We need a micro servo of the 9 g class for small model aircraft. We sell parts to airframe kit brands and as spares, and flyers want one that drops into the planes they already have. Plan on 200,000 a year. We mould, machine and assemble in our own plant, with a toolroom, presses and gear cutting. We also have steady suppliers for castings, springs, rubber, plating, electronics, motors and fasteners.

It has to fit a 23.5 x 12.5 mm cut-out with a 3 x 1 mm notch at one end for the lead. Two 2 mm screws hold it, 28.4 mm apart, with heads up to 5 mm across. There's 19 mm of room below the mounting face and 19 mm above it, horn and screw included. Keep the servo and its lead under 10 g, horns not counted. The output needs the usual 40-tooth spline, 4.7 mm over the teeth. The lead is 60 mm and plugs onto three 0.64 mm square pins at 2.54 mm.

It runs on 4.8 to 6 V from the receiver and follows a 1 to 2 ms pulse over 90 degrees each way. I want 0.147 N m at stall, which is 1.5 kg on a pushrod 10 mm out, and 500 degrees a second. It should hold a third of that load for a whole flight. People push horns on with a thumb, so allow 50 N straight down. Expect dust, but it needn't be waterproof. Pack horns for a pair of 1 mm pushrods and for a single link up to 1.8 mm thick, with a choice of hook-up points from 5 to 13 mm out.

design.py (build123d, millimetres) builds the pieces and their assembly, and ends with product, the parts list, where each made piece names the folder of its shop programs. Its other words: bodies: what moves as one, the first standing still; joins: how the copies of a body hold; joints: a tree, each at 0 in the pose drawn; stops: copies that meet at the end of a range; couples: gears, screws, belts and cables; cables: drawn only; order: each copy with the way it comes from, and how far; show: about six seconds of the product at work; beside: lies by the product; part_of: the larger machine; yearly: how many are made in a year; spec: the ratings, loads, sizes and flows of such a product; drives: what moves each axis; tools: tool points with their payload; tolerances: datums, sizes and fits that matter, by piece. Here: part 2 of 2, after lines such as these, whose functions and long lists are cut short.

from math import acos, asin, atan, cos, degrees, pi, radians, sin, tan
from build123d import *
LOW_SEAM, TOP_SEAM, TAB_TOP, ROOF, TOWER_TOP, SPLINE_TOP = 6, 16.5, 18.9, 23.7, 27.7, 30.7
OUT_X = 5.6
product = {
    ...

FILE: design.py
    # The gears go on greased, and wires and lead are soldered to the board just before it goes in; neither has a step
    "order": [
        {"put": ["Middle case-1"]},
        {"put": ["Gear pin-1"], "from": [0, 0, 1], "travel": 6},
        {"group": "motor", "steps": [
            {"put": ["Motor can-1", "Motor end cap-1", "Motor tag-1", "Motor tag-2", "Motor rotor-1"]},
            {"put": ["Motor pinion-1"], "from": [0, 0, 1], "travel": 5}]},
        {"put": ["@motor"], "from": [0, 0, -1], "travel": 16},
        {"put": ["Potentiometer body-1", "Potentiometer tag-1", "Potentiometer tag-2", "Potentiometer tag-3", "Potentiometer shaft-1"], "from": [0, 0, -1], "travel": 26},
        {"put": ["First gear-1"], "from": [0, 0, 1], "travel": 12},
        {"put": ["Second gear-1"], "from": [0, 0, 1], "travel": 12},
        {"put": ["Third gear-1"], "from": [0, 0, 1], "travel": 10},
        {"put": ["Output gear-1"], "from": [0, 0, 1], "travel": 8},
        {"put": ["Top cover-1"], "from": [0, 0, 1], "travel": 16},
        {"put": ["Control board-1"], "from": [0, 0, -1], "travel": 8},
        {"put": ["Plug housing-1", "Plug socket-1", "Plug socket-2", "Plug socket-3"], "from": [1, 0, 0], "travel": 10},
        {"put": ["Bottom cover-1"], "from": [0, 0, -1], "travel": 8},
        {"put": [f"Case screw-{k}" for k in (1, 2, 3, 4)], "from": [0, 0, -1], "travel": 22},
        {"put": ["Label-1"], "from": [0, 0, 1], "travel": 8},
        {"put": ["Double horn-1", "Single horn-1", "Horn screw-1"], "from": [0, 0, 1], "travel": 10},
    ],
    # In use one horn at a time sits on the spline under the screw, and two screws of the airframe hold the tabs
    "beside": ["Double horn-1", "Single horn-1", "Horn screw-1"],
    "show": [
        {"move": {"output": 45}, "seconds": 0.7},
        {"move": {"output": -45}, "seconds": 1},
        {"move": {"output": 90}, "seconds": 1.4},
        {"move": {"output": -90}, "seconds": 1.9},
        {"move": {"output": 0}, "seconds": 1},
    ],
    # 9 g for the servo; the horns and their screw add an estimated 0.7
    "spec": {"grams": 9.7, "volts": 6, "watts": 5.2,
             "loads": [{"joint": "output", "newton_metres": 0.147},
                       {"on": "Output gear-1", "newtons": 14.7, "way": [1, 0, 0], "at": [OUT_X, 0, SPLINE_TOP]},  # the pushrod
                       {"on": "Output gear-1", "newtons": 50, "way": [0, 0, -1], "at": [OUT_X, 0, SPLINE_TOP]}]},  # a thumb that seats a horn
}
